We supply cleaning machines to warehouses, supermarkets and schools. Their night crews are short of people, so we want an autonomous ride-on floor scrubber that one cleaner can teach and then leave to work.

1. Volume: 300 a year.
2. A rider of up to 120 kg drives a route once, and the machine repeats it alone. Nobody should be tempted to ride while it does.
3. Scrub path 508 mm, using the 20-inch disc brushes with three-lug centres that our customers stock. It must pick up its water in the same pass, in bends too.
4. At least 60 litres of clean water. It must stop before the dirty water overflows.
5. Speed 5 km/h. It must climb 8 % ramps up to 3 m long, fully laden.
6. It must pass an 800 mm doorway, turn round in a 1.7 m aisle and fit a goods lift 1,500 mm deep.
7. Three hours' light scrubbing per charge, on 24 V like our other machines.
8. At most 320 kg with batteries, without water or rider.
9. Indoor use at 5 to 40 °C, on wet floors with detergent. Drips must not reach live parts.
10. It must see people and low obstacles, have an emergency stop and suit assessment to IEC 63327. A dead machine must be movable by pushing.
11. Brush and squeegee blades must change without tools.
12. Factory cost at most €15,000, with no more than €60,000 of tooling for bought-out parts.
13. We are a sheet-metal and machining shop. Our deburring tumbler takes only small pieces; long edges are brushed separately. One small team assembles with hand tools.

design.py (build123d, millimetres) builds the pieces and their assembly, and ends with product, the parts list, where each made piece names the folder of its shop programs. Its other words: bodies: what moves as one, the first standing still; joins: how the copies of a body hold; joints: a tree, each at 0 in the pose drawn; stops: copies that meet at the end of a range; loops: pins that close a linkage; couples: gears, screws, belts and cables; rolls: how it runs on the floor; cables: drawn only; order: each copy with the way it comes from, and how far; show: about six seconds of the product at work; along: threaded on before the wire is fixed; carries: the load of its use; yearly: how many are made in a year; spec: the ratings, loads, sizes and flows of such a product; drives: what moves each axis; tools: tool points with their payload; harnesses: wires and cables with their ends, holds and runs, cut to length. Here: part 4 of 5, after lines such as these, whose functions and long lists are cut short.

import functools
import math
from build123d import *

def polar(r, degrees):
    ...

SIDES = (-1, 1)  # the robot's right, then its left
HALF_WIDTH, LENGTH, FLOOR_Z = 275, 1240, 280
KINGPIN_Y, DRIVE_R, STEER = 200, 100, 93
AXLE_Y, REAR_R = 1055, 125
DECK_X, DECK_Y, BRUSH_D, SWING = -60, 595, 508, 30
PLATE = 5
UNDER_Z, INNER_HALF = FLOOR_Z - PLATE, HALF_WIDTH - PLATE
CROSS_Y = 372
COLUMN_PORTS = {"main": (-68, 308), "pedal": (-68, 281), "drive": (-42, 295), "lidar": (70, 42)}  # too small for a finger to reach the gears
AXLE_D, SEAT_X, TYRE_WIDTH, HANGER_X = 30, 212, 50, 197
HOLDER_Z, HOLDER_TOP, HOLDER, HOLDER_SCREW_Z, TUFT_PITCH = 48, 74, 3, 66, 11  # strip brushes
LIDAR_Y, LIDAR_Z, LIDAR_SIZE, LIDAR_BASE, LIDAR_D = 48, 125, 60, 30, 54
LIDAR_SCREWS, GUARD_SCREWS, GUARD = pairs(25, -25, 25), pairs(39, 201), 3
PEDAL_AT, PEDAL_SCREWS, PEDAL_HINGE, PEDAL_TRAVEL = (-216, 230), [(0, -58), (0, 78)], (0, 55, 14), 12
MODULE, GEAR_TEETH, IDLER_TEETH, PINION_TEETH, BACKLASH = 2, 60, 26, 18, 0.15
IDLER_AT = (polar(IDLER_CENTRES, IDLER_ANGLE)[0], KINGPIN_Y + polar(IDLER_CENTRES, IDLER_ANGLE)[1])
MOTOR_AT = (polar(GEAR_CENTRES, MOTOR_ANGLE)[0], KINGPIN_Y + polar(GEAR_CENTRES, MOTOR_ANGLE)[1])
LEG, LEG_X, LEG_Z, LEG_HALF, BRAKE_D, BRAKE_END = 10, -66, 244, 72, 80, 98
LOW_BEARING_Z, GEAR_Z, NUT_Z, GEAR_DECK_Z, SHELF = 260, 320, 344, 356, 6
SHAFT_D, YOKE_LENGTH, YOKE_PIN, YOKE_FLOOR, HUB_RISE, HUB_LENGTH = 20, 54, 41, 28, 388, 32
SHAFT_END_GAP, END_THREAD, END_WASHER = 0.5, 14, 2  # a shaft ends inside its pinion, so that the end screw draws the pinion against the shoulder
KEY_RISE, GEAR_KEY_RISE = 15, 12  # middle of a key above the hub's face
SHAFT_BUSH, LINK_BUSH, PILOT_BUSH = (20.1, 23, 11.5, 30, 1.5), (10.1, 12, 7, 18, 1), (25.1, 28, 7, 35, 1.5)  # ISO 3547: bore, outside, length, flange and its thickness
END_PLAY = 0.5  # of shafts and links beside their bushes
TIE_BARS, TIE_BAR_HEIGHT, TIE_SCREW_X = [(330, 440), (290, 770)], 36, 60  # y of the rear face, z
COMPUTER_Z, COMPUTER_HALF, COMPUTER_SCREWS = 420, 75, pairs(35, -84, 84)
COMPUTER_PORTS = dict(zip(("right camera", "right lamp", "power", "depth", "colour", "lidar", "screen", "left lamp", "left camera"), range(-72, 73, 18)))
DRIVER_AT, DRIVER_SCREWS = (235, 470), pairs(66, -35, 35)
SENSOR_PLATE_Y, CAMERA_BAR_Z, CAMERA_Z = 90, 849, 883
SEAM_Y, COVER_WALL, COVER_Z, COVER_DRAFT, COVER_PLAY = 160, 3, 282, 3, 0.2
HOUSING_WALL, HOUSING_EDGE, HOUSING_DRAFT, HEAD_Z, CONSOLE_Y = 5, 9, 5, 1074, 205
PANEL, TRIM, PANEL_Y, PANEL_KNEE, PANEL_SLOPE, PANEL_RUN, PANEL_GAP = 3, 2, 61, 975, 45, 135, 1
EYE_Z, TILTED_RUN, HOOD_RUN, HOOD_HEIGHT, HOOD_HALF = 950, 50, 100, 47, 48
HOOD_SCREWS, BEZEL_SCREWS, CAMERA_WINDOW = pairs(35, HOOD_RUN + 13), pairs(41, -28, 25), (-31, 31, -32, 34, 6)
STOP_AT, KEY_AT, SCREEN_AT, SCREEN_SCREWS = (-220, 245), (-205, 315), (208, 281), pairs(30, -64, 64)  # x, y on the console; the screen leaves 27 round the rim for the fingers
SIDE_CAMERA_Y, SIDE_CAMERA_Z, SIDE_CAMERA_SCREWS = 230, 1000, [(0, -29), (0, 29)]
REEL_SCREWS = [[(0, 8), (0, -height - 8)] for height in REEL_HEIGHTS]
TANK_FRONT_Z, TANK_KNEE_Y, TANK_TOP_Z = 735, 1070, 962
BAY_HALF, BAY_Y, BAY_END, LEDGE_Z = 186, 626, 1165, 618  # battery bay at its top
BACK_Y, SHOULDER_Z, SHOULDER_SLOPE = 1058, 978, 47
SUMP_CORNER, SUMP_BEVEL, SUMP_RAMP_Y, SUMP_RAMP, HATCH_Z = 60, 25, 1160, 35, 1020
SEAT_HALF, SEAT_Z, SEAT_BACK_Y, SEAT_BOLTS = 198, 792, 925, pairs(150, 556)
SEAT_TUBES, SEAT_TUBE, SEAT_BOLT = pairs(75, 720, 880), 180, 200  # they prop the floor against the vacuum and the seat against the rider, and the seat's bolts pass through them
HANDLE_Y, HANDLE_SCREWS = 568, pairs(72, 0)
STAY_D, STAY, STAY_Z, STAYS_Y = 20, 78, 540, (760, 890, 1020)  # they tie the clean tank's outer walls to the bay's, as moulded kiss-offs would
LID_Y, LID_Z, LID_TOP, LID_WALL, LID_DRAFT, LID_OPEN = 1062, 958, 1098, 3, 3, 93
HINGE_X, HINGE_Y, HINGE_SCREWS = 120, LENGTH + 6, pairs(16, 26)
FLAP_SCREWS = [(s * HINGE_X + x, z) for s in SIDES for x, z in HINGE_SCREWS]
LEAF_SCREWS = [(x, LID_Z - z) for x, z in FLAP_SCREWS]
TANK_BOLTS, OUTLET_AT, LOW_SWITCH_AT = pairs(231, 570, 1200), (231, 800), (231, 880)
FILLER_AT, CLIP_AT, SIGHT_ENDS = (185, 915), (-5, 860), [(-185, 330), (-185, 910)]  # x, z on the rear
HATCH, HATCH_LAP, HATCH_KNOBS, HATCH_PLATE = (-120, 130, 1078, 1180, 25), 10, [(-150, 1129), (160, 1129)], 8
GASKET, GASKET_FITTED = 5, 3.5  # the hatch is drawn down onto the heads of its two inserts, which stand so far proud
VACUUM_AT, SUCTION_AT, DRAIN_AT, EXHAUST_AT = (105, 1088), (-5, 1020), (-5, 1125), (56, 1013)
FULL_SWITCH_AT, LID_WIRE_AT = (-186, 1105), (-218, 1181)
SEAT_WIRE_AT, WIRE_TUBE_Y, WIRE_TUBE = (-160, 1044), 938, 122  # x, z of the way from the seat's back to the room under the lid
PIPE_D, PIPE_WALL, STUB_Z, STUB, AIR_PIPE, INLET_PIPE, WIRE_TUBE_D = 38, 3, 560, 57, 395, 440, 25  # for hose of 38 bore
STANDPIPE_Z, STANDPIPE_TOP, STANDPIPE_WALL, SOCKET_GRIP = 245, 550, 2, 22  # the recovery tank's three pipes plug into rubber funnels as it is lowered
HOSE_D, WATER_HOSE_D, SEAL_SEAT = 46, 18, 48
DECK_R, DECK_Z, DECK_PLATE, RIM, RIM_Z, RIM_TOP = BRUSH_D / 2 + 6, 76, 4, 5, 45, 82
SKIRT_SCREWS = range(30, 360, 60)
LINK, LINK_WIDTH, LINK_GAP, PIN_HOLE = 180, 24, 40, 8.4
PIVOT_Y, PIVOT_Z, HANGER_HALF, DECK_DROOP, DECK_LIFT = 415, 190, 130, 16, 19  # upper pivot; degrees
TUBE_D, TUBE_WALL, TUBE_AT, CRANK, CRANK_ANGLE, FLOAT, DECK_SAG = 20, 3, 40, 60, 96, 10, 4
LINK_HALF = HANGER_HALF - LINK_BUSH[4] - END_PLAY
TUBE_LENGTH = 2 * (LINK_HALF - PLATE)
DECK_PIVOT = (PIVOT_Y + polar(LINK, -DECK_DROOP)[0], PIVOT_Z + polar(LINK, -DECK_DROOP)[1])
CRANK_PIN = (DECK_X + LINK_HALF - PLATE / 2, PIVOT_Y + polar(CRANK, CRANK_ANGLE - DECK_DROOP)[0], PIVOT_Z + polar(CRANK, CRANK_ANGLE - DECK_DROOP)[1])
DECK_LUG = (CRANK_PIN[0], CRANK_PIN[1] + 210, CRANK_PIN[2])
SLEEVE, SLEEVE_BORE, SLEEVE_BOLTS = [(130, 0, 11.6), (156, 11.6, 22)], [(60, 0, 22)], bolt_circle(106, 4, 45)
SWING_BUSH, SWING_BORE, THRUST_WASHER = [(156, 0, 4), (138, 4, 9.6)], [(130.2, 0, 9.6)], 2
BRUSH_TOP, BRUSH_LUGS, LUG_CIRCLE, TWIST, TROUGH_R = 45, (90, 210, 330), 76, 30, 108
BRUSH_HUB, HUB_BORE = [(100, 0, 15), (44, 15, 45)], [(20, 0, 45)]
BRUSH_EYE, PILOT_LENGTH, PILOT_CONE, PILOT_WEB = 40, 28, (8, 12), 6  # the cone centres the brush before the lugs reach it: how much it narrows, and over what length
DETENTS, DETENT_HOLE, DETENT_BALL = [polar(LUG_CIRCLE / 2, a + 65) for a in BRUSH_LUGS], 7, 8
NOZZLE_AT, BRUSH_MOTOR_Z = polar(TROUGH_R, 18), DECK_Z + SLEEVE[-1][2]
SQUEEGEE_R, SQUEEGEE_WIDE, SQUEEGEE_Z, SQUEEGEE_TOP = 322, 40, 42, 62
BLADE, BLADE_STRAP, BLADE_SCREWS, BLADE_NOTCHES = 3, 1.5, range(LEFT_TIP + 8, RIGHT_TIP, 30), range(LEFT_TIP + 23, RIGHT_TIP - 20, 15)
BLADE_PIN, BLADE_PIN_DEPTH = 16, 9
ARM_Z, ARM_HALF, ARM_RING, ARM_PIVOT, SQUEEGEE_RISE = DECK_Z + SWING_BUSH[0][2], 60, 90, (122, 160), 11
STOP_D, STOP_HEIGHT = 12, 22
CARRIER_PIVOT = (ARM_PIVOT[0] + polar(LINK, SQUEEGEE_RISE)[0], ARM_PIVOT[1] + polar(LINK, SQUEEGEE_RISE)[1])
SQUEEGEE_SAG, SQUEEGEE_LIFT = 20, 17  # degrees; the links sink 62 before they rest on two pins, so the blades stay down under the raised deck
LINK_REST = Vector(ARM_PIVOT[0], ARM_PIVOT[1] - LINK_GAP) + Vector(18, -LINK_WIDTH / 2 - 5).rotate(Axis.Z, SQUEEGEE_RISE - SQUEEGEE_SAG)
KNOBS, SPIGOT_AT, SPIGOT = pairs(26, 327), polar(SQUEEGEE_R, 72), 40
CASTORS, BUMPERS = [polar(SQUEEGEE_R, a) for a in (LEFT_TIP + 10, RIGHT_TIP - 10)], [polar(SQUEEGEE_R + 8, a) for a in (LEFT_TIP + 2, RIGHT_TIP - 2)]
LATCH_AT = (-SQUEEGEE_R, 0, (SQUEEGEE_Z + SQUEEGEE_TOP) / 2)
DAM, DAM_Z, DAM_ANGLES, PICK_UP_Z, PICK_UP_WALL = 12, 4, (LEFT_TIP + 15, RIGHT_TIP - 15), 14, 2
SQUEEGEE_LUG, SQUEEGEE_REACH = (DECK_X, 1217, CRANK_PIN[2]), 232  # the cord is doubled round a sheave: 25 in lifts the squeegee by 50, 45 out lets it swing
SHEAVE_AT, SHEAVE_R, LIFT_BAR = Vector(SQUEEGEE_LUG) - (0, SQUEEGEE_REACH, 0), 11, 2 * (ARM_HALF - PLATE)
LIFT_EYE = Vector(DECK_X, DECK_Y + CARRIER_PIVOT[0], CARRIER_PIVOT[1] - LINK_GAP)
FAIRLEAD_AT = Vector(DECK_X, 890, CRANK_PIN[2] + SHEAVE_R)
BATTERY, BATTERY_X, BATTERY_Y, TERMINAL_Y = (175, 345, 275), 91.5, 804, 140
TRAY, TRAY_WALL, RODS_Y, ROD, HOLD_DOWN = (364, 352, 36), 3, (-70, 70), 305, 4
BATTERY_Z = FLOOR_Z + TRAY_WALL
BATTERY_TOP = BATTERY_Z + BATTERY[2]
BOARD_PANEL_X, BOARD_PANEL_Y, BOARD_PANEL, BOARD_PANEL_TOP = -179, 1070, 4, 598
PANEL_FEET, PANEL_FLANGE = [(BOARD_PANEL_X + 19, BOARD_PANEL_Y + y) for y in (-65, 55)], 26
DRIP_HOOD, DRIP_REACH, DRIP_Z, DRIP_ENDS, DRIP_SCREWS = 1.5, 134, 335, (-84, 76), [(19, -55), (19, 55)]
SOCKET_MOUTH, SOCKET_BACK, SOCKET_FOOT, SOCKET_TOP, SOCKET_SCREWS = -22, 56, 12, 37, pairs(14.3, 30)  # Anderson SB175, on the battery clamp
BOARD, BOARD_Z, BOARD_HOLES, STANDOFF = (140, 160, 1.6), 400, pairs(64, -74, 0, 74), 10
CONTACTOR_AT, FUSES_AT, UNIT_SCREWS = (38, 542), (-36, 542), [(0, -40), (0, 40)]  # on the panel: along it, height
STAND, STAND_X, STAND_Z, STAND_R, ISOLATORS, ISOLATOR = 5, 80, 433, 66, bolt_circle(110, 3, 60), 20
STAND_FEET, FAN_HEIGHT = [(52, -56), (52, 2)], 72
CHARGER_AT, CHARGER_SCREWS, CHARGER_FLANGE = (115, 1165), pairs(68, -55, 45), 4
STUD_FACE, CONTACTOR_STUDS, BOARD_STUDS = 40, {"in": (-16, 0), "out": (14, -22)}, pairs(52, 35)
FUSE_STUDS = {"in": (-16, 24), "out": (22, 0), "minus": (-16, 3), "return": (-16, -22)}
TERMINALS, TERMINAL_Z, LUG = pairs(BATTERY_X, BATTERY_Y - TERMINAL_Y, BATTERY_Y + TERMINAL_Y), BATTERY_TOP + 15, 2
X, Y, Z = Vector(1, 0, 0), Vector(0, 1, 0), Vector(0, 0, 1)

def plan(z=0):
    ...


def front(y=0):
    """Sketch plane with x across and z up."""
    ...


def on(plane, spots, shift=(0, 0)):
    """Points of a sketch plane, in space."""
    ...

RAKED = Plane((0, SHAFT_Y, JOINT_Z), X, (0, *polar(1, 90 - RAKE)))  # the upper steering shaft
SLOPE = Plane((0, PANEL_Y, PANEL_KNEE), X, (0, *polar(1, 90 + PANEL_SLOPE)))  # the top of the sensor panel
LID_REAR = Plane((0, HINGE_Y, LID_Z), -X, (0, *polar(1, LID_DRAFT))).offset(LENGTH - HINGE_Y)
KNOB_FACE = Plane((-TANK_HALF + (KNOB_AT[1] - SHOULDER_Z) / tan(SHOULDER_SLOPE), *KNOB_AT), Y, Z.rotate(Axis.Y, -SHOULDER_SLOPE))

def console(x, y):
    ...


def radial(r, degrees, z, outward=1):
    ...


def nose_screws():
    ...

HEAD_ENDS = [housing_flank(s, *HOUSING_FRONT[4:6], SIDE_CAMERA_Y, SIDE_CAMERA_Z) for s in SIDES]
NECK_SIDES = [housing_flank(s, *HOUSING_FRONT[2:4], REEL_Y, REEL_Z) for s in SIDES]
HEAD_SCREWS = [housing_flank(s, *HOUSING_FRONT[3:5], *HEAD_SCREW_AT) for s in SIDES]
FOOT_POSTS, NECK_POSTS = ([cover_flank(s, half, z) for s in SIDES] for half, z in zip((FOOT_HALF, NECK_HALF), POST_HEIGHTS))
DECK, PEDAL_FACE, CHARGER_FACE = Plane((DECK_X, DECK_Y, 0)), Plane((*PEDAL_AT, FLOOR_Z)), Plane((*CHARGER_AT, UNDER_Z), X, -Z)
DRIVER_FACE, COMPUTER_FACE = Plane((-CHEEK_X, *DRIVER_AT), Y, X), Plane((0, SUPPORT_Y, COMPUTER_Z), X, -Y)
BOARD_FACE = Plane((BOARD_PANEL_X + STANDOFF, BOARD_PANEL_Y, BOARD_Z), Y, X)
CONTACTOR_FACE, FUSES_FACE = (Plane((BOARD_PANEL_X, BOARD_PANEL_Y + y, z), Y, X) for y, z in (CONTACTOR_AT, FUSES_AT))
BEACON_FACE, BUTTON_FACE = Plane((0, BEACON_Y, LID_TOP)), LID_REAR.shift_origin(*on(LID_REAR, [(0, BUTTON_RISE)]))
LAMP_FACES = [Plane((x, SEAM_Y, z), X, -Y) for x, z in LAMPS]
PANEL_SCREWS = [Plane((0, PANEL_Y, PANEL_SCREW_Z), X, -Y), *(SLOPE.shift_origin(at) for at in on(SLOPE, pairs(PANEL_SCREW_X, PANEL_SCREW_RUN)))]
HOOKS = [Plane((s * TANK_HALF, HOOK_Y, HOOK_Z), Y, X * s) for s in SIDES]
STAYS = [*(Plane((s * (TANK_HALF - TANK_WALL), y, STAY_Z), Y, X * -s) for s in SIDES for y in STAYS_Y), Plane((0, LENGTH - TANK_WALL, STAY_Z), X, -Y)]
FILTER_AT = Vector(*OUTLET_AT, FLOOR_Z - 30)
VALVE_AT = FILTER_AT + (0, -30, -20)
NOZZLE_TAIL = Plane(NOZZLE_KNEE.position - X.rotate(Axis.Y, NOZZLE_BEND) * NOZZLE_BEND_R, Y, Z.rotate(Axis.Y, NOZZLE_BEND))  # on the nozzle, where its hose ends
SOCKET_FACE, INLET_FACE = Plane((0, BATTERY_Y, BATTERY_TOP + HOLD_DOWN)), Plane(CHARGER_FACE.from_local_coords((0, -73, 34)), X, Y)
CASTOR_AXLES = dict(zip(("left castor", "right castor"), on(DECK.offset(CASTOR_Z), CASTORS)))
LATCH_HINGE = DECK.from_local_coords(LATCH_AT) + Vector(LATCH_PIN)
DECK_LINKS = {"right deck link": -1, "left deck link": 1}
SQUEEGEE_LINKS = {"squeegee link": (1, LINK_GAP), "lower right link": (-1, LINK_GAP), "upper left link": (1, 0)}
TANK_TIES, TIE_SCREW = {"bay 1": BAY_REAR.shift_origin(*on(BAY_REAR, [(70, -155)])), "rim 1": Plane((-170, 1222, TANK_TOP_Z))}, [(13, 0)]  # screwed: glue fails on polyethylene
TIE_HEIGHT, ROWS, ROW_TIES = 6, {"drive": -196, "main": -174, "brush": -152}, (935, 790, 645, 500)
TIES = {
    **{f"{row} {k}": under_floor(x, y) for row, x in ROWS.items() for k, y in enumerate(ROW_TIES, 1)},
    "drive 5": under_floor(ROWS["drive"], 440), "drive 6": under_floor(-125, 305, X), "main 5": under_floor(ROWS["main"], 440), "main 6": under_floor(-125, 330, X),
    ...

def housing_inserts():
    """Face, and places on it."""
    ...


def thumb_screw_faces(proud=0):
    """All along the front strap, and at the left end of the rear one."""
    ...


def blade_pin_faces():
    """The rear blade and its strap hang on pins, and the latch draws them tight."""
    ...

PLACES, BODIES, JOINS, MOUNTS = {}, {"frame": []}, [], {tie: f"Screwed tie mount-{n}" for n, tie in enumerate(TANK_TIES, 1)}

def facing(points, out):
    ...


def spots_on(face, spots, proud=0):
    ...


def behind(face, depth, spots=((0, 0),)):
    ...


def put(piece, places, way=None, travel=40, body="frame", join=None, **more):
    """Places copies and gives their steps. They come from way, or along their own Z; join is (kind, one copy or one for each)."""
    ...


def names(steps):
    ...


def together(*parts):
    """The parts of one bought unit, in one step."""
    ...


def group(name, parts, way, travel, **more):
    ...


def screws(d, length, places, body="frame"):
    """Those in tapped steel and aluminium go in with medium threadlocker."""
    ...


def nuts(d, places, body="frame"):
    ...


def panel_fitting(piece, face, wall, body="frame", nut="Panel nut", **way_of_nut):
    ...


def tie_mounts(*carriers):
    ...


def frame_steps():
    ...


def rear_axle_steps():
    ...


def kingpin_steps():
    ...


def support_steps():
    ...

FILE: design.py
def sensor_steps():
    camera, level = Plane((0, PANEL_Y, CAMERA_Z), X, -Y), Plane((0, LIDAR_Y, LIDAR_Z))
    tilted = SLOPE.shift_origin(*on(SLOPE, [(0, TILTED_RUN)]))
    return [
        group("level lidar", [put("Lidar guard", Pos()), put("Lidar", level), screws(3, 8, behind(level, GUARD, LIDAR_SCREWS))], -Z, 220,
              path=[[70, 16, 0], [70, 32, 0], [0, 0, -220]]),
        screws(5, 16, spots_on(front(), GUARD_SCREWS)),
        *(put("Nut M5", seat, path=[[0, 10, 0], [70 * s, 40, 0], [0, 0, -220]]) for s, seat in zip(SIDES, behind(front(), PLATE + GUARD, GUARD_SCREWS))),
        group("sensor panel", [
            put("Sensor panel", Pos()),
            panel_fitting("Colour camera", Plane((0, PANEL_Y, EYE_Z), X, -Y), PANEL),
            put("Lidar", tilted.offset(-PANEL - LIDAR_BASE), -SLOPE.z_dir, 50), screws(3, 8, spots_on(tilted, LIDAR_SCREWS)),
            put("Lidar hood", SLOPE), screws(3, 6, spots_on(SLOPE, HOOD_SCREWS, TRIM)),
            put("Depth camera", camera.offset(-PANEL), Y), put("Camera bezel", camera), screws(3, 10, spots_on(camera, BEZEL_SCREWS, TRIM)),
        ], -Y, 100),
        screws(5, 12, PANEL_SCREWS),
        together(put("Pedal base", PEDAL_FACE), put("Pedal", PEDAL_FACE.location * Pos(PEDAL_HINGE) * Rot(-PEDAL_TRAVEL, 0, 0), body="pedal")),
        screws(5, 8, spots_on(PEDAL_FACE, PEDAL_SCREWS, 3)),
    ]


def clevis_pin(at, body="frame"):
    seat = Plane(Vector(at) - X * 10, Y, X)
    return put("Clevis screw", seat, body=body) + nuts(8, behind(seat, 0), body)


def underside_steps():
    actuator = Pos(SQUEEGEE_LUG) * Rot(0, 180, 0)
    return [
        together(put("Squeegee actuator", actuator, path=[[0, -22, 0], [19.5, 0, 0], [0, 0, -70]]),
                 put("Squeegee actuator rod", actuator * Pos(0, -SQUEEGEE_REACH), body="squeegee rod")),
        put("Cord sheave", Plane(SHEAVE_AT, Y, X), -Z, body="squeegee rod"), clevis_pin(SQUEEGEE_LUG), clevis_pin(SHEAVE_AT, "squeegee rod"),
        put("Fairlead", Plane(FAIRLEAD_AT, X, -Y), travel=12, join=("snap", "Fairlead lug-1")),
        put("Charger", CHARGER_FACE, path=[[0, -4, 0], [0, 0, -150]]), screws(4, 8, spots_on(CHARGER_FACE, CHARGER_SCREWS, CHARGER_FLANGE)),
        put("Inlet cap", INLET_FACE, travel=15, join=("press", "Charger-1")),
    ]


def link(face_x, outs, pivot, droop, body, piece="Link"):
    """A link, its two bushes and the seats of its screws. outs: on which side (1 or -1 along X) of each bracket it lies; face_x: the first one's face."""
    apart = END_PLAY + LINK_BUSH[4] + PLATE / 2
    middle = Plane((face_x + outs[0] * apart, *pivot), (0, *polar(1, -droop)), X)
    seats = [Plane(eye - X * (out * apart), z_dir=X * out) for eye, out in zip(on(middle, [(0, 0), (LINK, 0)]), outs)]
    bar = put(piece, middle, X * -outs[0], body=body)
    bushed = [] if piece == "Turnbuckle" else seats
    return bar, [step for seat in bushed for step in put("Link bush", seat.offset(END_PLAY), -seat.z_dir, 10, body, ("press", *names(bar)))], seats

def pivot_screws(seats, body, round_by=None):
    """round_by: how the nuts get round the bracket, where they come from the screws' side."""
    ways = [{"path": [list(seat.z_dir * -12), list(round_by), list(seat.z_dir * 330)]} if round_by else {} for seat in seats]
    return sum((put("Nut M8", behind(seat, PLATE), travel=15, body=body, **way) for seat, way in zip(seats, ways)), put("Pivot screw", seats, travel=25, body=body))


def deck_steps():
    deck, hub, weld = DECK.offset(DECK_Z), DECK.offset(BRUSH_TOP), ("weld", "Deck plate-1")
    upper = [link(DECK_X + s * HANGER_HALF, (-s, s), (PIVOT_Y, PIVOT_Z), DECK_DROOP, "lift arm", piece) for s, piece in zip(SIDES, ("Link", "Crank link"))]
    lower = {body: link(DECK_X + s * HANGER_HALF, (-s, s), (PIVOT_Y, PIVOT_Z - LINK_GAP), DECK_DROOP, body, "Turnbuckle") for body, s in DECK_LINKS.items()}
    trailing = {body: link(DECK_X + s * ARM_HALF, (s, s), (DECK_Y + ARM_PIVOT[0], ARM_PIVOT[1] - drop), -SQUEEGEE_RISE, body, "Link" if drop else "Turnbuckle")
                for body, (s, drop) in SQUEEGEE_LINKS.items()}
    JOINS.append(["Lift tube-1", "Crank link-1", "weld"])
    tie = put("Lift tube", Plane((DECK_X - TUBE_LENGTH / 2, PIVOT_Y, PIVOT_Z), Y, X).location * Pos(polar(TUBE_AT, -DECK_DROOP)), body="lift arm", join=("weld", "Link-1"))
    return [
        together(put("Deck actuator", Pos(DECK_LUG), body="deck actuator", path=[[0, 0, -22], [0, 10, -9], [0, 20, 0], [0, 0, -170]]),
                 put("Deck actuator rod", Pos(CRANK_PIN), body="deck rod")),
        clevis_pin(DECK_LUG),
        group("lift arm", [upper[0][0], tie, upper[1][0], upper[0][1], upper[1][1]], -Z, 150),
        *([{**parts[0][0], "from": list(-Z), "travel": 60}] for parts in lower.values()),
        pivot_screws([parts[2][0] for parts in (*upper, *lower.values())], "frame"),
        clevis_pin(CRANK_PIN, "deck rod"),
        group("deck", [
            put("Deck plate", deck.offset(-DECK_PLATE), body="deck"), put("Deck rim", DECK, body="deck", join=weld),
            put("Deck bracket", [Pos(DECK_X + s * (TUBE_LENGTH / 2 - LINK_BUSH[4] - END_PLAY - PLATE / 2), *DECK_PIVOT) for s in SIDES], body="deck", join=weld),
            put("Swing stop", [deck.location * Rot(0, 0, -s * SWING) * Pos(s * (ARM_HALF + STOP_D / 2), ARM_PIVOT[0] - 8) for s in SIDES], body="deck", join=weld),
            put("Deck buffer", DECK, body="deck", join=weld),
            put("Water nozzle", spots_on(deck, [NOZZLE_AT]), body="deck", join=("snap", "Deck plate-1")),
            put("Swing bush", deck, body="deck"), put("Swing arm", DECK, body="swing arm"),
            put("Thrust washer", deck.offset(SWING_BUSH[-1][2]), body="deck"), put("Motor sleeve", deck, body="deck"),
            together(put("Brush motor", DECK.offset(BRUSH_MOTOR_Z), travel=70, body="deck"), put("Brush shaft", hub, body="brush")),
            screws(8, 40, behind(deck, DECK_PLATE, SLEEVE_BOLTS), "deck"),
            put("Key 6x25", hub.offset(HUB_BORE[0][2] / 2), body="brush", join=("press", "Brush shaft-1"), path=[[8, 0, 0], [0, 0, -50]]),
            group("brush hub", [put("Brush hub", hub, body="brush"),  # on the bench, the plunger is screwed down until its ball sits in the brush's detent
                                put("Pivot screw", behind(hub, 0, [polar(LUG_CIRCLE / 2, a) for a in BRUSH_LUGS]), body="brush"),
                                put("Brush", DECK, -Z, body="brush", turn={"at": list(DECK.origin), "axis": [0, 0, 1], "angle": -TWIST}),
                                together(put("Ball plunger", spots_on(hub, DETENTS[:1]), body="brush"), put("Plunger ball", spots_on(hub, DETENTS[:1], 2), body="brush"))], -Z, 50),
            put("Brush pilot", hub, -Z, 60, "brush"), screws(8, 20, behind(hub, PILOT_WEB), "brush"),
            put("Deck skirt", DECK, -Z, 90, "deck"),
            screws(5, 8, [DECK.location * radial(DECK_R + RIM + HOLDER, a, HOLDER_SCREW_Z).location for a in SKIRT_SCREWS], "deck"),
            *(group(body, parts[:2], parts[2][0].z_dir, 20) if parts[1] else [{**parts[0][0], "from": list(parts[2][0].z_dir)}] for body, parts in trailing.items()),
            pivot_screws([Plane((DECK_X + s * ARM_HALF, DECK_Y + LINK_REST.X, LINK_REST.Y), z_dir=X * s) for s in SIDES], "swing arm"),
            pivot_screws([parts[2][0] for parts in trailing.values()], "swing arm"),
            put("Squeegee carrier", DECK, Y, 60, "squeegee"),
            put("Lift bar", Plane(LIFT_EYE, Y, X), Y, body="squeegee"), put("Pivot screw", [parts[2][1] for parts in trailing.values() if parts[1]], travel=25, body="squeegee"),
            pivot_screws([parts[2][1] for parts in trailing.values() if not parts[1]], "squeegee"),
        ], -Z, 220),
        pivot_screws([parts[2][1] for parts in upper], "deck", (0, 50, 0)), pivot_screws([parts[2][1] for parts in lower.values()], "deck", (0, -80, 0)),
    ]


def bay_steps():
    panel, fan = Plane((BOARD_PANEL_X, BOARD_PANEL_Y, 0), Y, X), Plane((*VACUUM_AT, STAND_Z + ISOLATOR))
    rods = [(0, BATTERY_Y + y) for y in RODS_Y]
    return [
        group("electrical panel", [
            put("Board panel", Pos(panel.origin)), put("Standoff", spots_on(BOARD_FACE, BOARD_HOLES, -STANDOFF)),
            put("Controller board", BOARD_FACE), screws(3, 6, spots_on(BOARD_FACE, BOARD_HOLES, BOARD[2])),
            put("Contactor", CONTACTOR_FACE), put("Fuse block", FUSES_FACE),
            screws(4, 8, spots_on(CONTACTOR_FACE, UNIT_SCREWS, 3) + spots_on(FUSES_FACE, UNIT_SCREWS, 3)),
            put("Bus bar", FUSES_FACE.location * Pos(*FUSE_STUDS["out"], STUD_FACE)),
        ], Z, 40),
        screws(4, 10, behind(plan(UNDER_Z), 0, PANEL_FEET)),
        put("Muffler", Pos(*EXHAUST_AT, fan.origin.Z)),  # stands in its grommet, and the motor's horn shuts it in
        group("vacuum unit", [
            put("Vacuum motor", fan), put("Isolator", spots_on(fan, ISOLATORS, -ISOLATOR), -Z),
            put("Vacuum stand", Pos(VACUUM_AT), -Z, 100), nuts(6, behind(fan, ISOLATOR + STAND, ISOLATORS)),
        ], Z, 40),
        screws(5, 10, facing(on(plan(UNDER_Z), STAND_FEET, VACUUM_AT), -Z)),
        put("Battery tray", Pos(0, BATTERY_Y, FLOOR_Z)), put("Battery rod", spots_on(plan(UNDER_Z - 9 + ROD), rods)), nuts(6, behind(plan(UNDER_Z), 0, rods)),
        put("Battery", [Pos(s * BATTERY_X, BATTERY_Y, BATTERY_Z) for s in SIDES], travel=320),
        put("Battery clamp", Pos(0, BATTERY_Y, BATTERY_TOP)), nuts(6, spots_on(plan(BATTERY_TOP), rods, HOLD_DOWN)),
        put("Battery socket", SOCKET_FACE), screws(5, 40, spots_on(SOCKET_FACE, SOCKET_SCREWS, SOCKET_TOP)),
        nuts(6, spots_on(CONTACTOR_FACE, CONTACTOR_STUDS.values(), STUD_FACE + LUG) + spots_on(FUSES_FACE, FUSE_STUDS.values(), STUD_FACE + LUG)),
        screws(8, 12, spots_on(plan(TERMINAL_Z), TERMINALS, LUG)),  # all stays dead until the battery plug goes in, just before the recovery tank
    ]


def tank_steps():
    clean, dirty, stubs, seat = "Clean tank-1", "Recovery tank-1", plan(STUB_Z), plan(SEAT_Z)
    clip, hatch = Pos(CLIP_AT[0], LENGTH, CLIP_AT[1]), plan(HATCH_Z + GASKET_FITTED)
    valve = Plane((*VACUUM_AT, STUB_Z + AIR_PIPE), -X, Z)
    handles = Plane((0, HANDLE_Y, SEAT_Z)), Plane((0, HATCH_KNOBS[0][1], hatch.origin.Z + HATCH_PLATE))
    return [
        group("clean tank", [
            put("Clean tank", Pos()),
            put("Tank stay", STAYS, travel=STAY + 5, join=("weld", clean)),  # spin welds
            put("Tank outlet", Pos(*OUTLET_AT, FLOOR_Z), -Z, join=("weld", clean)),
            put("Filler", facing(on(front(LENGTH), [FILLER_AT]), Y), join=("weld", clean)),
            put("Sight elbow", [Plane(at, Z * -s, Y) for s, at in zip(SIDES, on(front(LENGTH), SIGHT_ENDS))], join=("weld", clean)),
            put("Tank insert", behind(plan(FLOOR_Z), 0, TANK_BOLTS) + facing([clip.position], Y) + HOOKS, join=("weld", clean)),
            put("Small insert", facing(on(front(LENGTH), LEAF_SCREWS), Y) + [spots_on(face, TIE_SCREW)[0] for face in TANK_TIES.values()], join=("weld", clean)),
            *(put("Screwed tie mount", face, travel=10) + screws(5, 12, spots_on(face, TIE_SCREW, 2)) for face in TANK_TIES.values()),
            put("Low level switch", Pos(*LOW_SWITCH_AT, FLOOR_Z), -Z, 60, join=("snap", clean)),
        ], Z, 400),
        screws(8, 16, behind(plan(UNDER_Z), 0, TANK_BOLTS)),
        group("water feed", [together(put("Water filter", Pos(FILTER_AT)), put("Filter nut", Pos(FILTER_AT))), put("Water valve", Pos(VALVE_AT), -Y, 20)], -Z, 20),
        put("Hose clip", clip, Y), screws(8, 16, facing([clip.position + Y * 4], Y)),
        put("Drain cap", clip * Pos(0, 30, 60), travel=60, join=("clamp", "Hose clip-1")),
        put("Pivot screw", HOOKS),
        put("Board hood", Pos(BOARD_PANEL_X, BOARD_PANEL_Y), travel=300), screws(4, 8, facing(on(plan(BOARD_PANEL_TOP + DRIP_HOOD), DRIP_SCREWS, (BOARD_PANEL_X, BOARD_PANEL_Y)), Z)),
        put("Pipe socket", spots_on(plan(STANDPIPE_TOP), [SUCTION_AT, DRAIN_AT, VACUUM_AT]), join=("press", ["Standpipe-1", "Standpipe-2", "Vacuum motor-1"])),
        group("recovery tank", [
            put("Recovery tank", Pos()),
            put("Air pipe", spots_on(stubs, [VACUUM_AT]), -Z, AIR_PIPE, join=("weld", dirty)),  # spin welds
            put("Inlet pipe", spots_on(stubs, [SUCTION_AT]), -Z, INLET_PIPE, join=("weld", dirty)),
            put("Drain stub", spots_on(stubs, [DRAIN_AT]), -Z, join=("weld", dirty)),
            put("Seat tube", spots_on(seat, SEAT_TUBES, -SEAT_TUBE), -Z, SEAT_TUBE, join=("weld", dirty)),
            put("Seat wire tube", facing(on(front(WIRE_TUBE_Y), [SEAT_WIRE_AT]), Y), travel=WIRE_TUBE, join=("weld", dirty)),
            put("Tank insert", spots_on(seat, SEAT_BOLTS) + spots_on(hatch, HATCH_KNOBS) + spots_on(handles[0], HANDLE_SCREWS), join=("weld", dirty)),
            put("Inlet elbow", spots_on(stubs, [SUCTION_AT], INLET_PIPE), join=("press", "Inlet pipe-1"), path=[[0, 0, 22], [-50, 0, 0], [0, 0, -70], [0, 110, 0], [0, 0, 110]]),
            put("Full level switch", behind(plan(HATCH_Z), 0, [FULL_SWITCH_AT]), Z, 100, join=("snap", dirty)),
            group("float valve", [put("Float valve", valve), put("Pipe seal", behind(valve, 17), travel=20, join=("press", "Float valve-1"))],
                  Z, 130, path=[[0, 0, 19], [0, 46, 0], [-80, 0, 0], [0, 0, 130]]),
            put("Tank handle", handles[0]), screws(8, 16, spots_on(handles[0], HANDLE_SCREWS, 5)),
            put("Seat", seat, travel=300), screws(8, 16, spots_on(seat, SEAT_BOLTS, 3)),
            put("Hub washer", behind(seat, SEAT_TUBE, SEAT_TUBES)), put("Seat bolt", behind(seat, SEAT_TUBE + 3, SEAT_TUBES), travel=SEAT_BOLT + 2),
            group("hatch", [put("Hatch", hatch), put("Hatch gasket", plan(HATCH_Z), -Z, join=("glue", "Hatch-1")),
                            put("Tank handle", handles[1]), screws(8, 12, spots_on(handles[1], HANDLE_SCREWS, 5))], Z, 40),
            put("Hand knob", spots_on(hatch, HATCH_KNOBS, HATCH_PLATE)),
        ], Z, 420),
    ]


def lid_steps():
    hinges = [Pos(s * HINGE_X, HINGE_Y, LID_Z) for s in SIDES]
    return [
        group("lid", [
            put("Lid", Pos(), body="lid"), tie_mounts("Lid"),
            panel_fitting("Beacon", BEACON_FACE, LID_WALL, "lid"), panel_fitting("Start button", BUTTON_FACE, LID_WALL, "lid"),
            put("Lid knob", KNOB_FACE, body="lid"), nuts(5, behind(KNOB_FACE, LID_WALL), "lid"),
            *(together(put("Hinge leaf", hinge, Y), put("Hinge flap", hinge * Rot(LID_DRAFT, 0, 0), body="lid")) for hinge in hinges),
            screws(5, 12, spots_on(LID_REAR, FLAP_SCREWS, 3), "lid"), nuts(5, behind(LID_REAR, LID_WALL, FLAP_SCREWS), "lid"),
        ], Z, 150),
        screws(5, 12, facing(on(front(LENGTH + 3), LEAF_SCREWS), Y)),
    ]


def column_steps():
    screen, hub = console(*SCREEN_AT), RAKED.offset(HUB_RISE)
    fixings = facing([(s * TIE_SCREW_X, y + HOUSING_WALL, z) for y, z in TIE_BARS for s in SIDES], Y)
    return [
        group("column housing", [
            put("Column housing", Pos()),
            panel_fitting("Key switch", console(*KEY_AT), HOUSING_WALL, path=[list(RAKED.z_dir * -20), [40, -200, 0]]),
            panel_fitting("Stop button", console(*STOP_AT), HOUSING_WALL, path=[list(RAKED.z_dir * -50), [80, -120, 0]]),
            *(panel_fitting("Indicator", face, HOUSING_WALL, nut="Lamp nut", path=[[0, 14, 0], [-60 * s, 0, -70], [0, -60, 0]]) for s, face in zip(SIDES, LAMP_FACES)),
            *(put("Small insert", spots_on(face, spots), travel=15, join=("weld", "Column housing-1")) for face, spots in housing_inserts()),
            screws(5, 8, HEAD_SCREWS),
            put("Touchscreen", screen), screws(5, 12, spots_on(screen, SCREEN_SCREWS, 5)),
            put("Side camera", HEAD_ENDS), *(screws(5, 12, spots_on(face, SIDE_CAMERA_SCREWS, 3)) for face in HEAD_ENDS),
        ], RAKED.z_dir, 400, path=[list(RAKED.z_dir * 60), [0, 200, 0]]),
        put("Housing washer", fixings), screws(5, 12, [face.offset(1.2) for face in fixings]),
        put("Key 5x25", hub.offset(KEY_RISE), X, body="hand wheel", join=("press", "Upper shaft-1")),
        put("Hand wheel", hub, body="hand wheel"), put("Wheel washer", hub.offset(HUB_LENGTH), body="hand wheel"),
        screws(6, 12, hub.offset(HUB_LENGTH + END_WASHER), "hand wheel"), put("Hub cap", hub.offset(48), body="hand wheel", join=("snap", "Hand wheel-1")),
    ]


def trim_steps():
    return [
        put("Column cover", Pos(0, -COVER_PLAY), -Y, 180), put("Cover washer", FOOT_POSTS + NECK_POSTS),
        screws(5, 12, [face.offset(1.2) for face in FOOT_POSTS + NECK_POSTS]),
        *(together(put(f"{hand} reel", face, Z, 40), put(f"{hand} strap", Pos())) + screws(5, 12, spots_on(face, spots, 3))
          for face, hand, spots in zip(NECK_SIDES, ("Right", "Left"), REEL_SCREWS)),
    ]


def floor_tool_steps():
    top, latch, parts = DECK.offset(SQUEEGEE_TOP), Plane(DECK.from_local_coords(LATCH_AT), X, -Y), []
    for name in ("Front", "Rear"):
        parts += [put(f"{name} blade", DECK, -Z, body="squeegee"), put(f"{name} blade strap", DECK, -Z, 70, "squeegee")]
    parts += [put("Blade pin", [DECK.location * face.offset(-BLADE_PIN_DEPTH).location for face in blade_pin_faces()], travel=20, body="squeegee", join=("press", "Squeegee body-1")),
              put("Thumb screw", [DECK.location * face.location for face in thumb_screw_faces(BLADE + BLADE_STRAP)], travel=15, body="squeegee")]
    for body, at in CASTOR_AXLES.items():
        parts.append(together(put("Castor", Pos(at), -Z, 80, "squeegee"), put("Castor wheel", Plane(at, Y, X), body=body)))
    return [
        group("squeegee", [
            put("Squeegee body", DECK, body="squeegee"),
            put("Pickup tube", spots_on(DECK, [SPIGOT_AT], PICK_UP_Z), -Z, body="squeegee", join=("weld", "Squeegee body-1")),  # TIG
            put("Hose spigot", spots_on(top, [SPIGOT_AT]), body="squeegee", join=("weld", "Squeegee body-1")),
            put("End dam", [DECK.location * Rot(0, 0, a) * Pos(SQUEEGEE_R, 0) for a in DAM_ANGLES], -Z, body="squeegee", join=("glue", "Squeegee body-1")),
            *parts, nuts(8, spots_on(top, CASTORS), "squeegee"),
            together(put("Blade latch", latch, -X, 20, "squeegee"), put("Latch lever", Pos(LATCH_HINGE), body="latch lever")), screws(5, 8, latch.offset(2), "squeegee"),
            put("Bumper roller", spots_on(top, BUMPERS), body="squeegee"), put("Pivot screw", spots_on(top, BUMPERS), body="squeegee"),
        ], -Z, 120),
        put("Hand knob", spots_on(top, KNOBS, PLATE), body="squeegee", path=[[0, 0, 22], [0, 50, 0], [0, 0, -50], [0, 320, 0]]),
        put("Front strip brush", Pos(), -Z), screws(5, 8, [face.offset(HOLDER) for face in nose_screws()]),
    ]


STEPS = [*frame_steps(), *underside_steps(), *rear_axle_steps(), *kingpin_steps(), *support_steps(), *sensor_steps(), *column_steps(),
         *bay_steps(), *tank_steps(), *lid_steps(), *deck_steps(), *floor_tool_steps(), *trim_steps()]
JOINS += [["Recovery tank-1", "Clean tank-1", "rests"], ["Pipe seal-1", "Air pipe-1", "press"]]


# ======== Joints, drives and hoses
def joint(name, base, moves, at, axis, travel=None, kind="hinge", **more):
    return {"name": name, "type": kind, "on": base, "moves": moves, "at": list(at), "axis": list(axis), **({"range": list(travel)} if travel else {}), **more}


def deck_pin(s, pivot, drop=0):
    return [DECK_X + s * (LINK_HALF - PLATE / 2), pivot[0], pivot[1] - drop]


def squeegee_pin(s, pivot, drop=0):
    return [DECK_X + s * (ARM_HALF + END_PLAY + LINK_BUSH[4] + PLATE / 2), DECK_Y + pivot[0], pivot[1] - drop]


JOINTS = [
    joint("steering", "frame", "fork", (0, KINGPIN_Y, FLOOR_Z), Z, (-STEER, STEER)),
    joint("drive wheel", "fork", "drive wheel", (0, KINGPIN_Y, DRIVE_R), X),
    *(joint(body, "frame", body, (s * (SEAT_X + TYRE_WIDTH / 2), AXLE_Y, REAR_R), X) for s, body in zip(SIDES, ("right wheel", "left wheel"))),
    joint("steering rotor", "frame", "steering rotor", (*MOTOR_AT, GEAR_DECK_Z), Z),
    joint("idler", "frame", "idler", (*IDLER_AT, GEAR_Z), Z),
    joint("lower shaft", "frame", "lower shaft", RAKED.origin, Z),
    joint("joint cross", "lower shaft", "joint cross", RAKED.origin, X),
    joint("hand wheel", "frame", "hand wheel", RAKED.origin, RAKED.z_dir),
    joint("deck lift", "frame", "lift arm", deck_pin(1, (PIVOT_Y, PIVOT_Z)), X, (-DECK_SAG, DECK_LIFT)),
    joint("deck level", "lift arm", "deck", deck_pin(1, DECK_PIVOT), X),
    *(joint(body, "frame", body, deck_pin(s, (PIVOT_Y, PIVOT_Z), LINK_GAP), X) for body, s in DECK_LINKS.items()),
    joint("deck actuator", "frame", "deck actuator", DECK_LUG, X),
    joint("deck rod", "deck actuator", "deck rod", CRANK_PIN, -Y, kind="slide"),
    joint("brush", "deck", "brush", DECK.offset(BRUSH_MOTOR_Z).origin, -Z),  # this way the lugs drive into their twist locks
    joint("squeegee swing", "deck", "swing arm", DECK.offset(ARM_Z).origin, Z, (-SWING, SWING), holds_by="load"),
    joint("squeegee lift", "swing arm", "squeegee link", squeegee_pin(1, ARM_PIVOT, LINK_GAP), X, (-SQUEEGEE_SAG, SQUEEGEE_LIFT)),
    joint("squeegee level", "squeegee link", "squeegee", squeegee_pin(1, CARRIER_PIVOT, LINK_GAP), X),
    *(joint(body, "swing arm", body, squeegee_pin(s, ARM_PIVOT, drop), X) for body, (s, drop) in list(SQUEEGEE_LINKS.items())[1:]),
    joint("squeegee rod", "frame", "squeegee rod", SQUEEGEE_LUG, Y, kind="slide"),
    *(joint(body, "squeegee", body, at, X) for body, at in CASTOR_AXLES.items()),
    joint("blade latch", "squeegee", "latch lever", LATCH_HINGE, Z, (0, 60), holds_by=["Blade latch-1", "Latch lever-1"]),
    joint("pedal", "frame", "pedal", PEDAL_FACE.from_local_coords(PEDAL_HINGE), X, (0, PEDAL_TRAVEL), holds_by=["Pedal base-1", "Pedal-1"]),
    joint("lid", "frame", "lid", (0, HINGE_Y, LID_Z), -X, (0, LID_OPEN), holds_by=["Hinge leaf-1", "Hinge flap-1"]),
]
LOOPS = [
    {"between": ["joint cross", "hand wheel"], "at": list(RAKED.origin + RAKED.y_dir * 15.5), "axis": list(RAKED.y_dir)},
    {"between": ["deck rod", "lift arm"], "at": list(CRANK_PIN), "axis": list(X)},  # the pin floats 5 each way in its slot before it bears
    *({"between": [body, "deck"], "at": deck_pin(s, DECK_PIVOT, LINK_GAP), "axis": list(X)} for body, s in DECK_LINKS.items()),
    *({"between": [body, "squeegee"], "at": squeegee_pin(s, CARRIER_PIVOT, drop), "axis": list(X)} for body, (s, drop) in list(SQUEEGEE_LINKS.items())[1:]),
]
COUPLES = [
    {"follows": "idler", "drive": "steering", "ratio": -GEAR_TEETH / IDLER_TEETH, "between": ["Idler-1", "Steering gear-1"]},
    {"follows": "lower shaft", "drive": "idler", "ratio": -IDLER_TEETH / PINION_TEETH, "between": ["Pinion-1", "Idler-1"]},
    {"follows": "steering rotor", "drive": "steering", "ratio": -GEAR_TEETH / PINION_TEETH, "between": ["Pinion-2", "Steering gear-1"]},
    {"follows": "squeegee rod", "drive": "squeegee level", "ratio": -math.radians(LINK) / 2, "cable": True},  # at work the rod runs on and leaves the cord slack
]
STOPS = [
    {"joint": "steering", "at": STEER, "between": ["Drive leg-1", "Steering stop-1"]},
    {"joint": "steering", "at": -STEER, "between": ["Drive leg-1", "Steering stop-2"]},
    {"joint": "squeegee swing", "at": SWING, "between": ["Swing arm-1", "Swing stop-1"]},
    {"joint": "squeegee swing", "at": -SWING, "between": ["Swing arm-1", "Swing stop-2"]},
    {"joint": "squeegee lift", "at": -SQUEEGEE_SAG, "between": [BODIES["lower right link"][0], BODIES["swing arm"][1]]},
    {"joint": "pedal", "at": PEDAL_TRAVEL, "between": ["Pedal-1", "Pedal base-1"]},
    {"joint": "lid", "at": 0, "between": ["Lid-1", "Clean tank-1"]},
    {"joint": "lid", "at": LID_OPEN, "between": ["Hinge flap-1", "Hinge leaf-1"]},
]
DRIVES = [  # the "brake" of each actuator is its self-locking screw
    {"joint": "steering", "by": ["Steering motor-1", "Steering motor shaft-1"], "rated": 40, "peak": 80, "speed": 60},
    {"joint": "drive wheel", "by": ["Wheel drive-1", "Drive tyre-1"], "rated": 26, "peak": 70, "speed": 795, "brake": True},  # 5 km/h
    {"joint": "deck lift", "by": ["Deck actuator-1", "Deck actuator rod-1"], "rated": 88, "peak": 100, "speed": 8, "brake": True},  # 1500 N on the 60 mm crank
    {"joint": "brush", "by": ["Brush motor-1", "Brush shaft-1"], "rated": 20, "peak": 45, "speed": 1050},  # 175 rpm
    {"joint": "squeegee lift", "by": ["Squeegee actuator-1", "Squeegee actuator rod-1"], "rated": 72, "peak": 80, "speed": 8, "brake": True},  # 400 N on the cord, after the sheave
]


def hose(d, finish, *through):
    return {"d": d, "finish": finish, "through": [[body, list(at), list(way)] for body, at, way in through]}


HOSES = [  # each end goes over its pipe or hose tail and has a worm clip; only the course is given
    hose(HOSE_D, "black rubber", ("squeegee", DECK.from_local_coords((*SPIGOT_AT, SQUEEGEE_TOP + 15)), Z), ("frame", (155, 965, 180), Y), ("frame", (65, SUCTION_AT[1], 182), -X),
         ("frame", (*SUCTION_AT, STANDPIPE_Z), Z), ("frame", (*SUCTION_AT, UNDER_Z - 3), Z)),  # suction: 520 long on swivel cuffs, in a loop that takes the swing and the lift
    hose(HOSE_D, "black rubber", ("frame", (*DRAIN_AT, UNDER_Z - 3), -Z), ("frame", (*DRAIN_AT, STANDPIPE_Z), -Z), ("frame", (DRAIN_AT[0], LENGTH - 30, 180), Y),
         ("frame", (CLIP_AT[0], LENGTH + 30, FLOOR_Z), Z), ("frame", (CLIP_AT[0], LENGTH + 30, CLIP_AT[1] + 30), Z)),  # dirty drain
    hose(WATER_HOSE_D, "clear", ("frame", VALVE_AT - Y * 55, -Y), ("frame", (165, 615, 190), (-0.8, -0.15, -0.55)),
         ("deck", DECK.from_local_coords((*NOZZLE_AT, DECK_Z)) + NOZZLE_TAIL.offset(7).origin, -NOZZLE_TAIL.z_dir)),  # water: 310 long, in a bow that takes the deck's lift
    hose(WATER_HOSE_D, "clear", *(("frame", (x, LENGTH + 14, z - 15 * s), Z) for s, (x, z) in zip(SIDES, SIGHT_ENDS))),  # sight hose and clean drain
    hose(4, "grey plastic", ("frame", FAIRLEAD_AT - Z * 2 * SHEAVE_R, Y), *(("squeegee rod", SHEAVE_AT + out * SHEAVE_R, X.cross(out)) for out in (-Z, Y, Z)),
         ("frame", FAIRLEAD_AT, -Y), ("frame", FAIRLEAD_AT + (0, -9, -12), -Z), ("squeegee", LIFT_EYE + Z * 6, -Z)),  # lift cord of braided polyethylene
]


# ======== Wiring
# Rail    Source                                       Loads (harness)
# BAT     two 12 V batteries in series, 24 V, 65 A     plug, fuse block (Battery link, Battery lead, Battery feed); charger 15 A behind 20 A (Charger)
# +24V    100 A fuse, bus bar, contactor (Board feed)  board; behind a 30 A thermal breaker each: motor driver 20 A (Drive supply), brush motor 17 A on Q2 (Brush),
#                                                      vacuum motor 23 A on Q3 (Vacuum); the driver holds its 54 A peak for 10 s, which its breaker bears
# AUX     5 A fuse on the board, 24 V, 3.8 A           deck actuator 2 A on U5, squeegee actuator 1.5 A on U6, valve 0.3 A on Q8 (Underfloor)
# KEY     5 A fuse, key switch, 24 V, 3 A (Main)       board logic, driver logic, computer (Main); beacon on Q9 (Lid)
# STOP    KEY through the stop button (Main)           contactor coil, through the charger's interlock, on Q7 (Charger); the button's second contact
#                                                      opens the driver's safe-torque-off loop, so that the spring brake falls in
# Driver  channel 1, brake output, 5 V                 hub motor, its brake and encoder (Traction); channel 2: steering motor (Steering); inputs: (Encoder), (Pedal)
# Board   5 V pull-ups                                 low level switch (Underfloor), seat switch, full level switch and start button (Lid)
# Computer  USB, Ethernet with power, 24 V outputs     cameras, lidars, touchscreen and indicators (Right head, Left head, Middle head, Level lidar); CAN (Main)
def on_board(ref, **more):
    return {"board": "Controller board-1", "ref": ref, **more}


def end(copy, by, at, out, **more):
    return {"on": copy, "by": by, **{key: list(v) if isinstance(v, Vector) else v for key, v in dict(more, at=Vector(at), out=out).items()}}


def stud(copy, face, spot, out):
    return end(copy, "ring M6", face.from_local_coords((*spot, STUD_FACE)), out, row=X)


def blade(copy, face, *spot):
    return end(copy, "spade 6.3", face.from_local_coords((*spot, STUD_FACE)), X)


def terminal(k, out):
    return end(f"Battery-{k % 2 + 1}", "ring M8", (*TERMINALS[k], TERMINAL_Z), out, row=Z)


def on_socket(by, y, out, **more):
    return end("Battery socket-1", by, SOCKET_FACE.from_local_coords((0, y, (SOCKET_FOOT + SOCKET_TOP) / 2)), out, row=X, **more)


def on_driver(by, y, out):
    return end("Motor driver-1", by, DRIVER_FACE.from_local_coords((y - DRIVER_AT[0], 54 * out.Z, 23)), out, row=Y)


def on_computer(by, port):
    return end("Computer-1", by, COMPUTER_FACE.from_local_coords((COMPUTER_PORTS[port], COMPUTER_HALF + 2, 20)), Z, row=X)


def harness(name, after, ends, runs, wires=(), cables=(), bundle=6, holds=(), **cover):
    """Every tie that a run names is a hold; bundle is the diameter that it takes."""
    ties = {stop: {"tie": MOUNTS[stop], "at": list(TIES[stop][1].offset(TIE_HEIGHT + bundle / 2).origin), "along": list(TIES[stop][1].x_dir)}
            for run in runs for stop in run if stop in TIES}
    return {"name": name, "after": after, "ends": ends, "holds": {**ties, **dict(holds)}, "wires": list(wires), "cables": list(cables),
            "runs": [{"via": [list(stop) if isinstance(stop, tuple) else stop for stop in run], **cover} for run in runs]}


def straight(a, b, size, amps, **colours):
    """Wires from pin to like pin; the names are their nets."""
    return [[net, f"{a}.{pin}", f"{b}.{pin}", f"{size} {colour}", amps] for pin, (net, colour) in enumerate(colours.items(), 1)]


def usb(port):
    return {"kind": "USB cable", "d": 4, "from": f"{port} port", "to": port, "amps": 0.9}


def ethernet(port):
    return {"kind": "Cat6", "d": 5, "from": f"{port} port", "to": port, "amps": 0.2}


def row(name):
    """From tie to tie along the underside of the floor."""
    return [stop for k, (a, b) in enumerate(zip(ROW_TIES, ROW_TIES[1:]), 1) for stop in (f"{name} {k}", a - b)] + [f"{name} {len(ROW_TIES)}"]


def up_through(name):
    """Up through a grommet into the column."""
    return [(*COLUMN_PORTS[name], z) for z in (UNDER_Z - 6, FLOOR_Z + 6)]


def head_harness(s, hand):
    k, tie = SIDES.index(s), f"{hand} 1"
    ends = {"camera port": on_computer("USB-C", f"{hand} camera"), "lamp port": on_computer("Micro-Fit 2x1", f"{hand} lamp"),
            "camera": end(f"Side camera-{k + 1}", "USB-C", HEAD_ENDS[k].offset(-30).origin, -HEAD_ENDS[k].z_dir),
            "lamp": end(f"Indicator-{k + 1}", "lead", LAMP_FACES[k].offset(-16).origin, Y, row=X)}
    runs = [["camera port", 305, (s * 74, 72, 635), tie, 330, (s * 90, 190, 915), (s * 160, 220, 995), "camera"],
            ["lamp port", 315, (s * 62, 72, 635), tie, 365, (s * 90, 168, 925), (s * 190, 205, 1035), "lamp"]]
    if s > 0:
        ends |= {"screen port": on_computer("USB-C", "screen"), "screen": end("Touchscreen-1", "USB-C", console(*SCREEN_AT).offset(-8).origin, -RAKED.z_dir)}
        runs.append(["screen port", 310, (48, 72, 635), tie, 345, (90, 215, 900), (178, 250, 962), "screen"])
    return harness(f"{hand.capitalize()} head", HOUSED, ends, runs, straight("lamp port", "lamp", "AWG22", 0.05, **{f"{hand.upper()}_LAMP": "orange", "GND": "black"}),
                   [usb(port) for port in ("camera", "screen") if port in ends], 7)


HOUSED, PANELLED, CHARGED = "@column housing", "@vacuum unit", "Battery socket-1"
HEAVY, STRAP_WIRE, MOTOR = "25 mm2 flex", "16 mm2 silicone", "AWG12 silicone"
HARNESSES = [
    harness("Battery link", CHARGED, {"a": terminal(2, X), "b": terminal(3, -X)}, [["a", 168, "b"]], straight("a", "b", HEAVY, 65, MIDDLE="blue")),
    harness("Battery lead", CHARGED, {"plus": terminal(0, X), "minus": terminal(1, -X), "plug": on_socket("SB175", SOCKET_MOUTH, -Y, after="Pipe socket-1")},
            [["plug", 130, "plus"], ["plug", 130, "minus"]], [["BAT", "plus.1", "plug.1", f"{HEAVY} red", 65], ["GND", "minus.1", "plug.2", f"{HEAVY} black", 65]]),
    harness("Battery feed", CHARGED, {"socket": on_socket("lead", SOCKET_BACK, Y, pitch=25), "plus": stud("Fuse block-1", FUSES_FACE, FUSE_STUDS["in"], -Y),
                                      "minus": stud("Fuse block-1", FUSES_FACE, FUSE_STUDS["minus"], -Y)},
            [["socket", 245, (-60, 902, 578), (-130, 930, 572), "plus"], ["socket", 270, (-50, 920, 578), (-112, 935, 572), (-118, 984, 562), "minus"]],
            [["BAT", "socket.1", "plus.1", f"{HEAVY} red", 65], ["GND", "socket.2", "minus.1", f"{HEAVY} black", 65]]),

    harness("Board feed", PANELLED, {"a": stud("Contactor-1", CONTACTOR_FACE, CONTACTOR_STUDS["out"], -Z), "b": on_board("J1", by="ring M5", out=list(Z))},
            [["a", 70, "b"]], straight("a", "b", STRAP_WIRE, 65, **{"+24V": "red"})),
    harness("Board return", PANELLED, {"a": stud("Fuse block-1", FUSES_FACE, FUSE_STUDS["return"], -Z), "b": on_board("J2", by="ring M5", out=list(Z))},
            [["a", 70, "b"]], straight("a", "b", STRAP_WIRE, 65, GND="black")),
    harness("Drive supply", PANELLED, {"board": on_board("J3", keyed="label"), "driver": on_driver("XT60", 256, -Z)},
            [["board", 320, (-118, 1036, 410), (-136, 1032, 278), *row("drive"), 60, "drive 5", 180, (ROWS["drive"] + 3, CROSS_Y, 262), "drive 6", 185, *up_through("drive"), "drive 7", 72, "driver"]],
            straight("board", "driver", MOTOR, 20, GND="black", DRIVE_P="red"), bundle=9),
    harness("Brush", PANELLED, {"board": on_board("J4", keyed="label"),
                                "motor": end("Brush motor-1", "Deutsch 2", DECK.from_local_coords((20, -85, BRUSH_MOTOR_Z + 63)), X, row=Z, after="@deck", amps=25, mm2=4)},  # sealed DTP
            [["board", 310, (-105, 1055, 410), (-115, 1022, 278), *row("brush"), 140, (-125, 448, 264), "brush 5", 210, (25, 475, 215), "motor"]],
            straight("board", "motor", MOTOR, 17, BRUSH_N="black", BRUSH_P="red"), bundle=9),
    harness("Vacuum", PANELLED, {"board": on_board("J5", keyed="label"), "motor": end("Vacuum motor-1", "lead", (VACUUM_AT[0] - 40, VACUUM_AT[1], STAND_Z - 50), -X, row=Z)},
            [["board", 310, (-85, 1095, 400), (-45, 1090, 322), (10, 1088, 345), "motor"]], straight("board", "motor", MOTOR, 23, VAC_N="black", VAC_P="red")),
    harness("Main", PANELLED,
            {"board": on_board("J6"), "fuse": blade("Fuse block-1", FUSES_FACE, 6, 22), "driver": on_driver("Micro-Fit 2x4", 278, -Z), "computer": on_computer("Micro-Fit 2x2", "power"),
             "stop": end("Stop button-1", "ferrule", console(*STOP_AT).offset(-30).origin, -RAKED.z_dir, row=X, pitch=5),
             "key": end("Key switch-1", "ferrule", console(*KEY_AT).offset(-20).origin, -RAKED.z_dir, row=X, pitch=8)},
            [["board", 182, (-128, 1018, 278), *row("main"), 60, "main 5", 145, (ROWS["main"] + 3, CROSS_Y, 262), "main 6", 155, *up_through("main"), "main 7", 200, "main 8", 295, "main 9"],
             ["main 9", 295, (-90, 240, 915), (-195, 222, 975), "stop"],
             ["fuse", 420, (-105, 1030, 520), (-110, 1012, 400), (-137, 1020, 278), "main 1"], ["main 7", 110, "driver"], ["main 9", 265, (-90, 248, 900), (-180, 285, 955), "key"],
             ["main 8", 200, (-80, 260, 578), "main 10", 130, (-55, 75, 560), "computer"]],
            [["CONTROL", "fuse.1", "key.1", "AWG20 red", 3], ["KEY", "key.2", "board.1", "AWG20 orange", 3], ["KEY", "board.2", "stop.1", "AWG20 orange", 0.3],
             ["STOP", "stop.2", "board.5", "AWG20 violet", 0.3], ["KEY", "board.3", "computer.1", "AWG20 orange", 2], ["GND", "board.6", "computer.2", "AWG20 black", 2],
             ["KEY", "board.4", "driver.1", "AWG20 orange", 0.3], ["STO_OUT", "driver.4", "stop.3", "AWG22 grey", 0.02], ["STO_IN", "stop.4", "driver.8", "AWG22 white", 0.02]],
            [{"kind": "2x0.25 twisted pair", "d": 3, "from": a, "to": b, "cores": [["CANH", *high, "yellow", 0.05], ["CANL", *low, "green", 0.05]]}
             for a, b, high, low in (("board", "driver", "82", "73"), ("driver", "computer", "63", "74"))], 7.5, cover="braid"),
    harness("Underfloor", PANELLED,
            {"board": on_board("J7"), "squeegee": end("Squeegee actuator-1", "Superseal 2", Vector(SQUEEGEE_LUG) + (-60, -39, 0), -X, row=Y),
             "deck": end("Deck actuator-1", "Superseal 2", Vector(DECK_LUG) + (44, -23, 0), Y, row=X, after="Deck actuator-1"),
             "valve": end("Water valve-1", "Superseal 2", VALVE_AT + (-52, -25, 0), -X, row=Y, after="Water valve-1"),
             "level": end("Low level switch-1", "Superseal 2", (LOW_SWITCH_AT[0] - 7, LOW_SWITCH_AT[1], FLOOR_Z - 18), -X, row=Y, after="Water valve-1")},
            [["board", 180, (-114, 1037, 278), "floor 1", 128, "floor 2", 110, (-88, 762, 266), "floor 3", 125, "floor 4", 105, "valve"], ["floor 4", 140, (110, 705, 255), "deck"],
             ["floor 4", 205, (150, 815, 264), "level"], ["board", 162, (-128, 1043, 278), "floor 5", 102, (-172, 1160, 255), "squeegee"]],
            [["AUX", "board.6", "valve.1", "AWG20 red", 0.3], ["VALVE_N", "board.1", "valve.2", "AWG20 blue", 0.3], ["LOW", "board.2", "level.1", "AWG22 white", 0.01],
             ["GND", "board.7", "level.2", "AWG22 black", 0.01], ["DECK_A", "board.4", "deck.1", "AWG20 flex brown", 2], ["DECK_B", "board.5", "deck.2", "AWG20 flex grey", 2],
             ["SQUEEGEE_A", "board.9", "squeegee.1", "AWG20 orange", 1.5], ["SQUEEGEE_B", "board.10", "squeegee.2", "AWG20 violet", 1.5]], cover="braid"),
    harness("Charger", PANELLED,
            {"board": on_board("J8", keyed="label"), "charger": end("Charger-1", "lead", CHARGER_FACE.from_local_coords((-15, 64, 30)), -Y, row=X, pitch=4),
             "plus": blade("Fuse block-1", FUSES_FACE, 22, 22), "minus": blade("Fuse block-1", FUSES_FACE, 14, -22),
             "coil plus": blade("Contactor-1", CONTACTOR_FACE, -8, 22), "coil minus": blade("Contactor-1", CONTACTOR_FACE, -12, -22)},
            [["charger", 160, (96, 1068, 278), "charger 1", 245, (-65, 1072, 320), "fork", 110, "plus"], ["fork", 70, "minus"], ["fork", 115, "coil plus"], ["fork", 70, "coil minus"],
             ["board", 125, (-100, 1066, 430), "fork"]],
            [["CHARGE", "charger.1", "plus.1", "AWG14 silicone red", 15], ["GND", "charger.2", "minus.1", "AWG14 silicone black", 15], ["STOP", "board.1", "charger.3", "AWG20 violet", 0.3],
             ["COIL_P", "charger.4", "coil plus.1", "AWG20 brown", 0.3], ["COIL_N", "coil minus.1", "board.2", "AWG20 blue", 0.3]],
            bundle=8, cover="braid", holds={"fork": {"at": [-83, 1072, 480], "along": list(Z)}}),
    harness("Lid", MOUNTS["rim 1"],
            {"board": on_board("J10"), "beacon": end("Beacon-1", "ferrule", BEACON_FACE.offset(-16).origin, -Z, row=X, pitch=6),
             "button": end("Start button-1", "ferrule", BUTTON_FACE.offset(-22).origin, -BUTTON_FACE.z_dir, row=X, pitch=6),
             "level": end("Full level switch-1", "Micro-Fit 2x1", (FULL_SWITCH_AT[0], FULL_SWITCH_AT[1] + 7, HATCH_Z + 12), Y, row=Z, after="@recovery tank"),
             "seat port": on_board("J9", keyed="label"),
             "seat": end("Seat-1", "Micro-Fit 2x1", (SEAT_WIRE_AT[0], SEAT_BACK_Y - 8, SEAT_WIRE_AT[1]), Y, row=X, after="@recovery tank", keyed="label")},
            [["seat port", 305, (-115, 1110, 322), (-115, 1148, 400), "bay 1"], ["rim 1", 375, (-145, 1200, 1025), (-178, 1130, 1046), (SEAT_WIRE_AT[0], BACK_Y, SEAT_WIRE_AT[1]), "seat"],
             ["board", 280, (-128, 1130, 322), (-128, 1150, 400), "bay 1", 515, (-175, 1163, LEDGE_Z - 8), (*LID_WIRE_AT, LEDGE_Z + 60), (*LID_WIRE_AT, TANK_TOP_Z - 20), "rim 1", 140, "lid 1", 135, (-45, 1203, 1048), "button"],
             ["lid 1", 155, (-45, 1208, 1058), "beacon"], ["rim 1", 170, (-140, 1205, 1015), (-180, 1175, 1037), "level"]],
            [["START", "board.1", "button.1", "AWG20 flex white", 0.01], ["GND", "board.4", "button.2", "AWG20 flex black", 0.01],
             ["KEY", "board.6", "beacon.1", "AWG20 flex orange", 0.15], ["BEACON_N", "board.3", "beacon.2", "AWG20 flex blue", 0.15],
             ["FULL", "board.2", "level.1", "AWG22 grey", 0.01], ["GND", "board.5", "level.2", "AWG22 black", 0.01],
             *straight("seat port", "seat", "AWG22", 0.01, SEAT="grey", GND="black")], bundle=6.5, cover="braid"),
    harness("Traction", "Computer-1",
            {"motor": end("Wheel drive-1", "lead", (-50, KINGPIN_Y, DRIVE_R + 72), Z, row=Y, pitch=3), "power": {**on_driver("XT60", 192, Z), "fitted_in_place": True},
             "signals": on_driver("Micro-Fit 2x3", 216, Z)},
            [["motor", 95, (-25, KINGPIN_Y, 213), "grommet", 395, "traction 1", 190, (-32, 192, 650), "power"], ["traction 1", 190, (-35, 204, 645), (-62, 204, 600), "signals"]],
            [*straight("motor", "power", MOTOR, 17, TRACTION_A="red", TRACTION_B="black"),
             *([net, f"motor.{pin + 2}", f"signals.{pin}", f"AWG22 flex {colour}", amps] for pin, (net, colour, amps) in enumerate(
                 (("BRAKE_P", "brown", 0.6), ("BRAKE_N", "blue", 0.6), ("+5V", "red", 0.05), ("GND", "black", 0.05), ("PULSE_A", "white", 0.01), ("PULSE_B", "grey", 0.01)), 1))],
            bundle=10, holds={"grommet": {"by": "Kingpin grommet-1", "at": [0, KINGPIN_Y, LEG_Z + 1.5], "along": list(Z)}}),
    harness("Steering", "Computer-1", {"driver": on_driver("Mini-Fit 2x1", 262, Z), "motor": end("Steering motor-1", "Mini-Fit 2x1", (*MOTOR_AT, GEAR_DECK_Z + SHELF + 168), Z, row=X)},
            [["driver", 150, (-18, 274, 582), "motor"]], straight("driver", "motor", "AWG18", 4, STEER_A="red", STEER_B="black")),
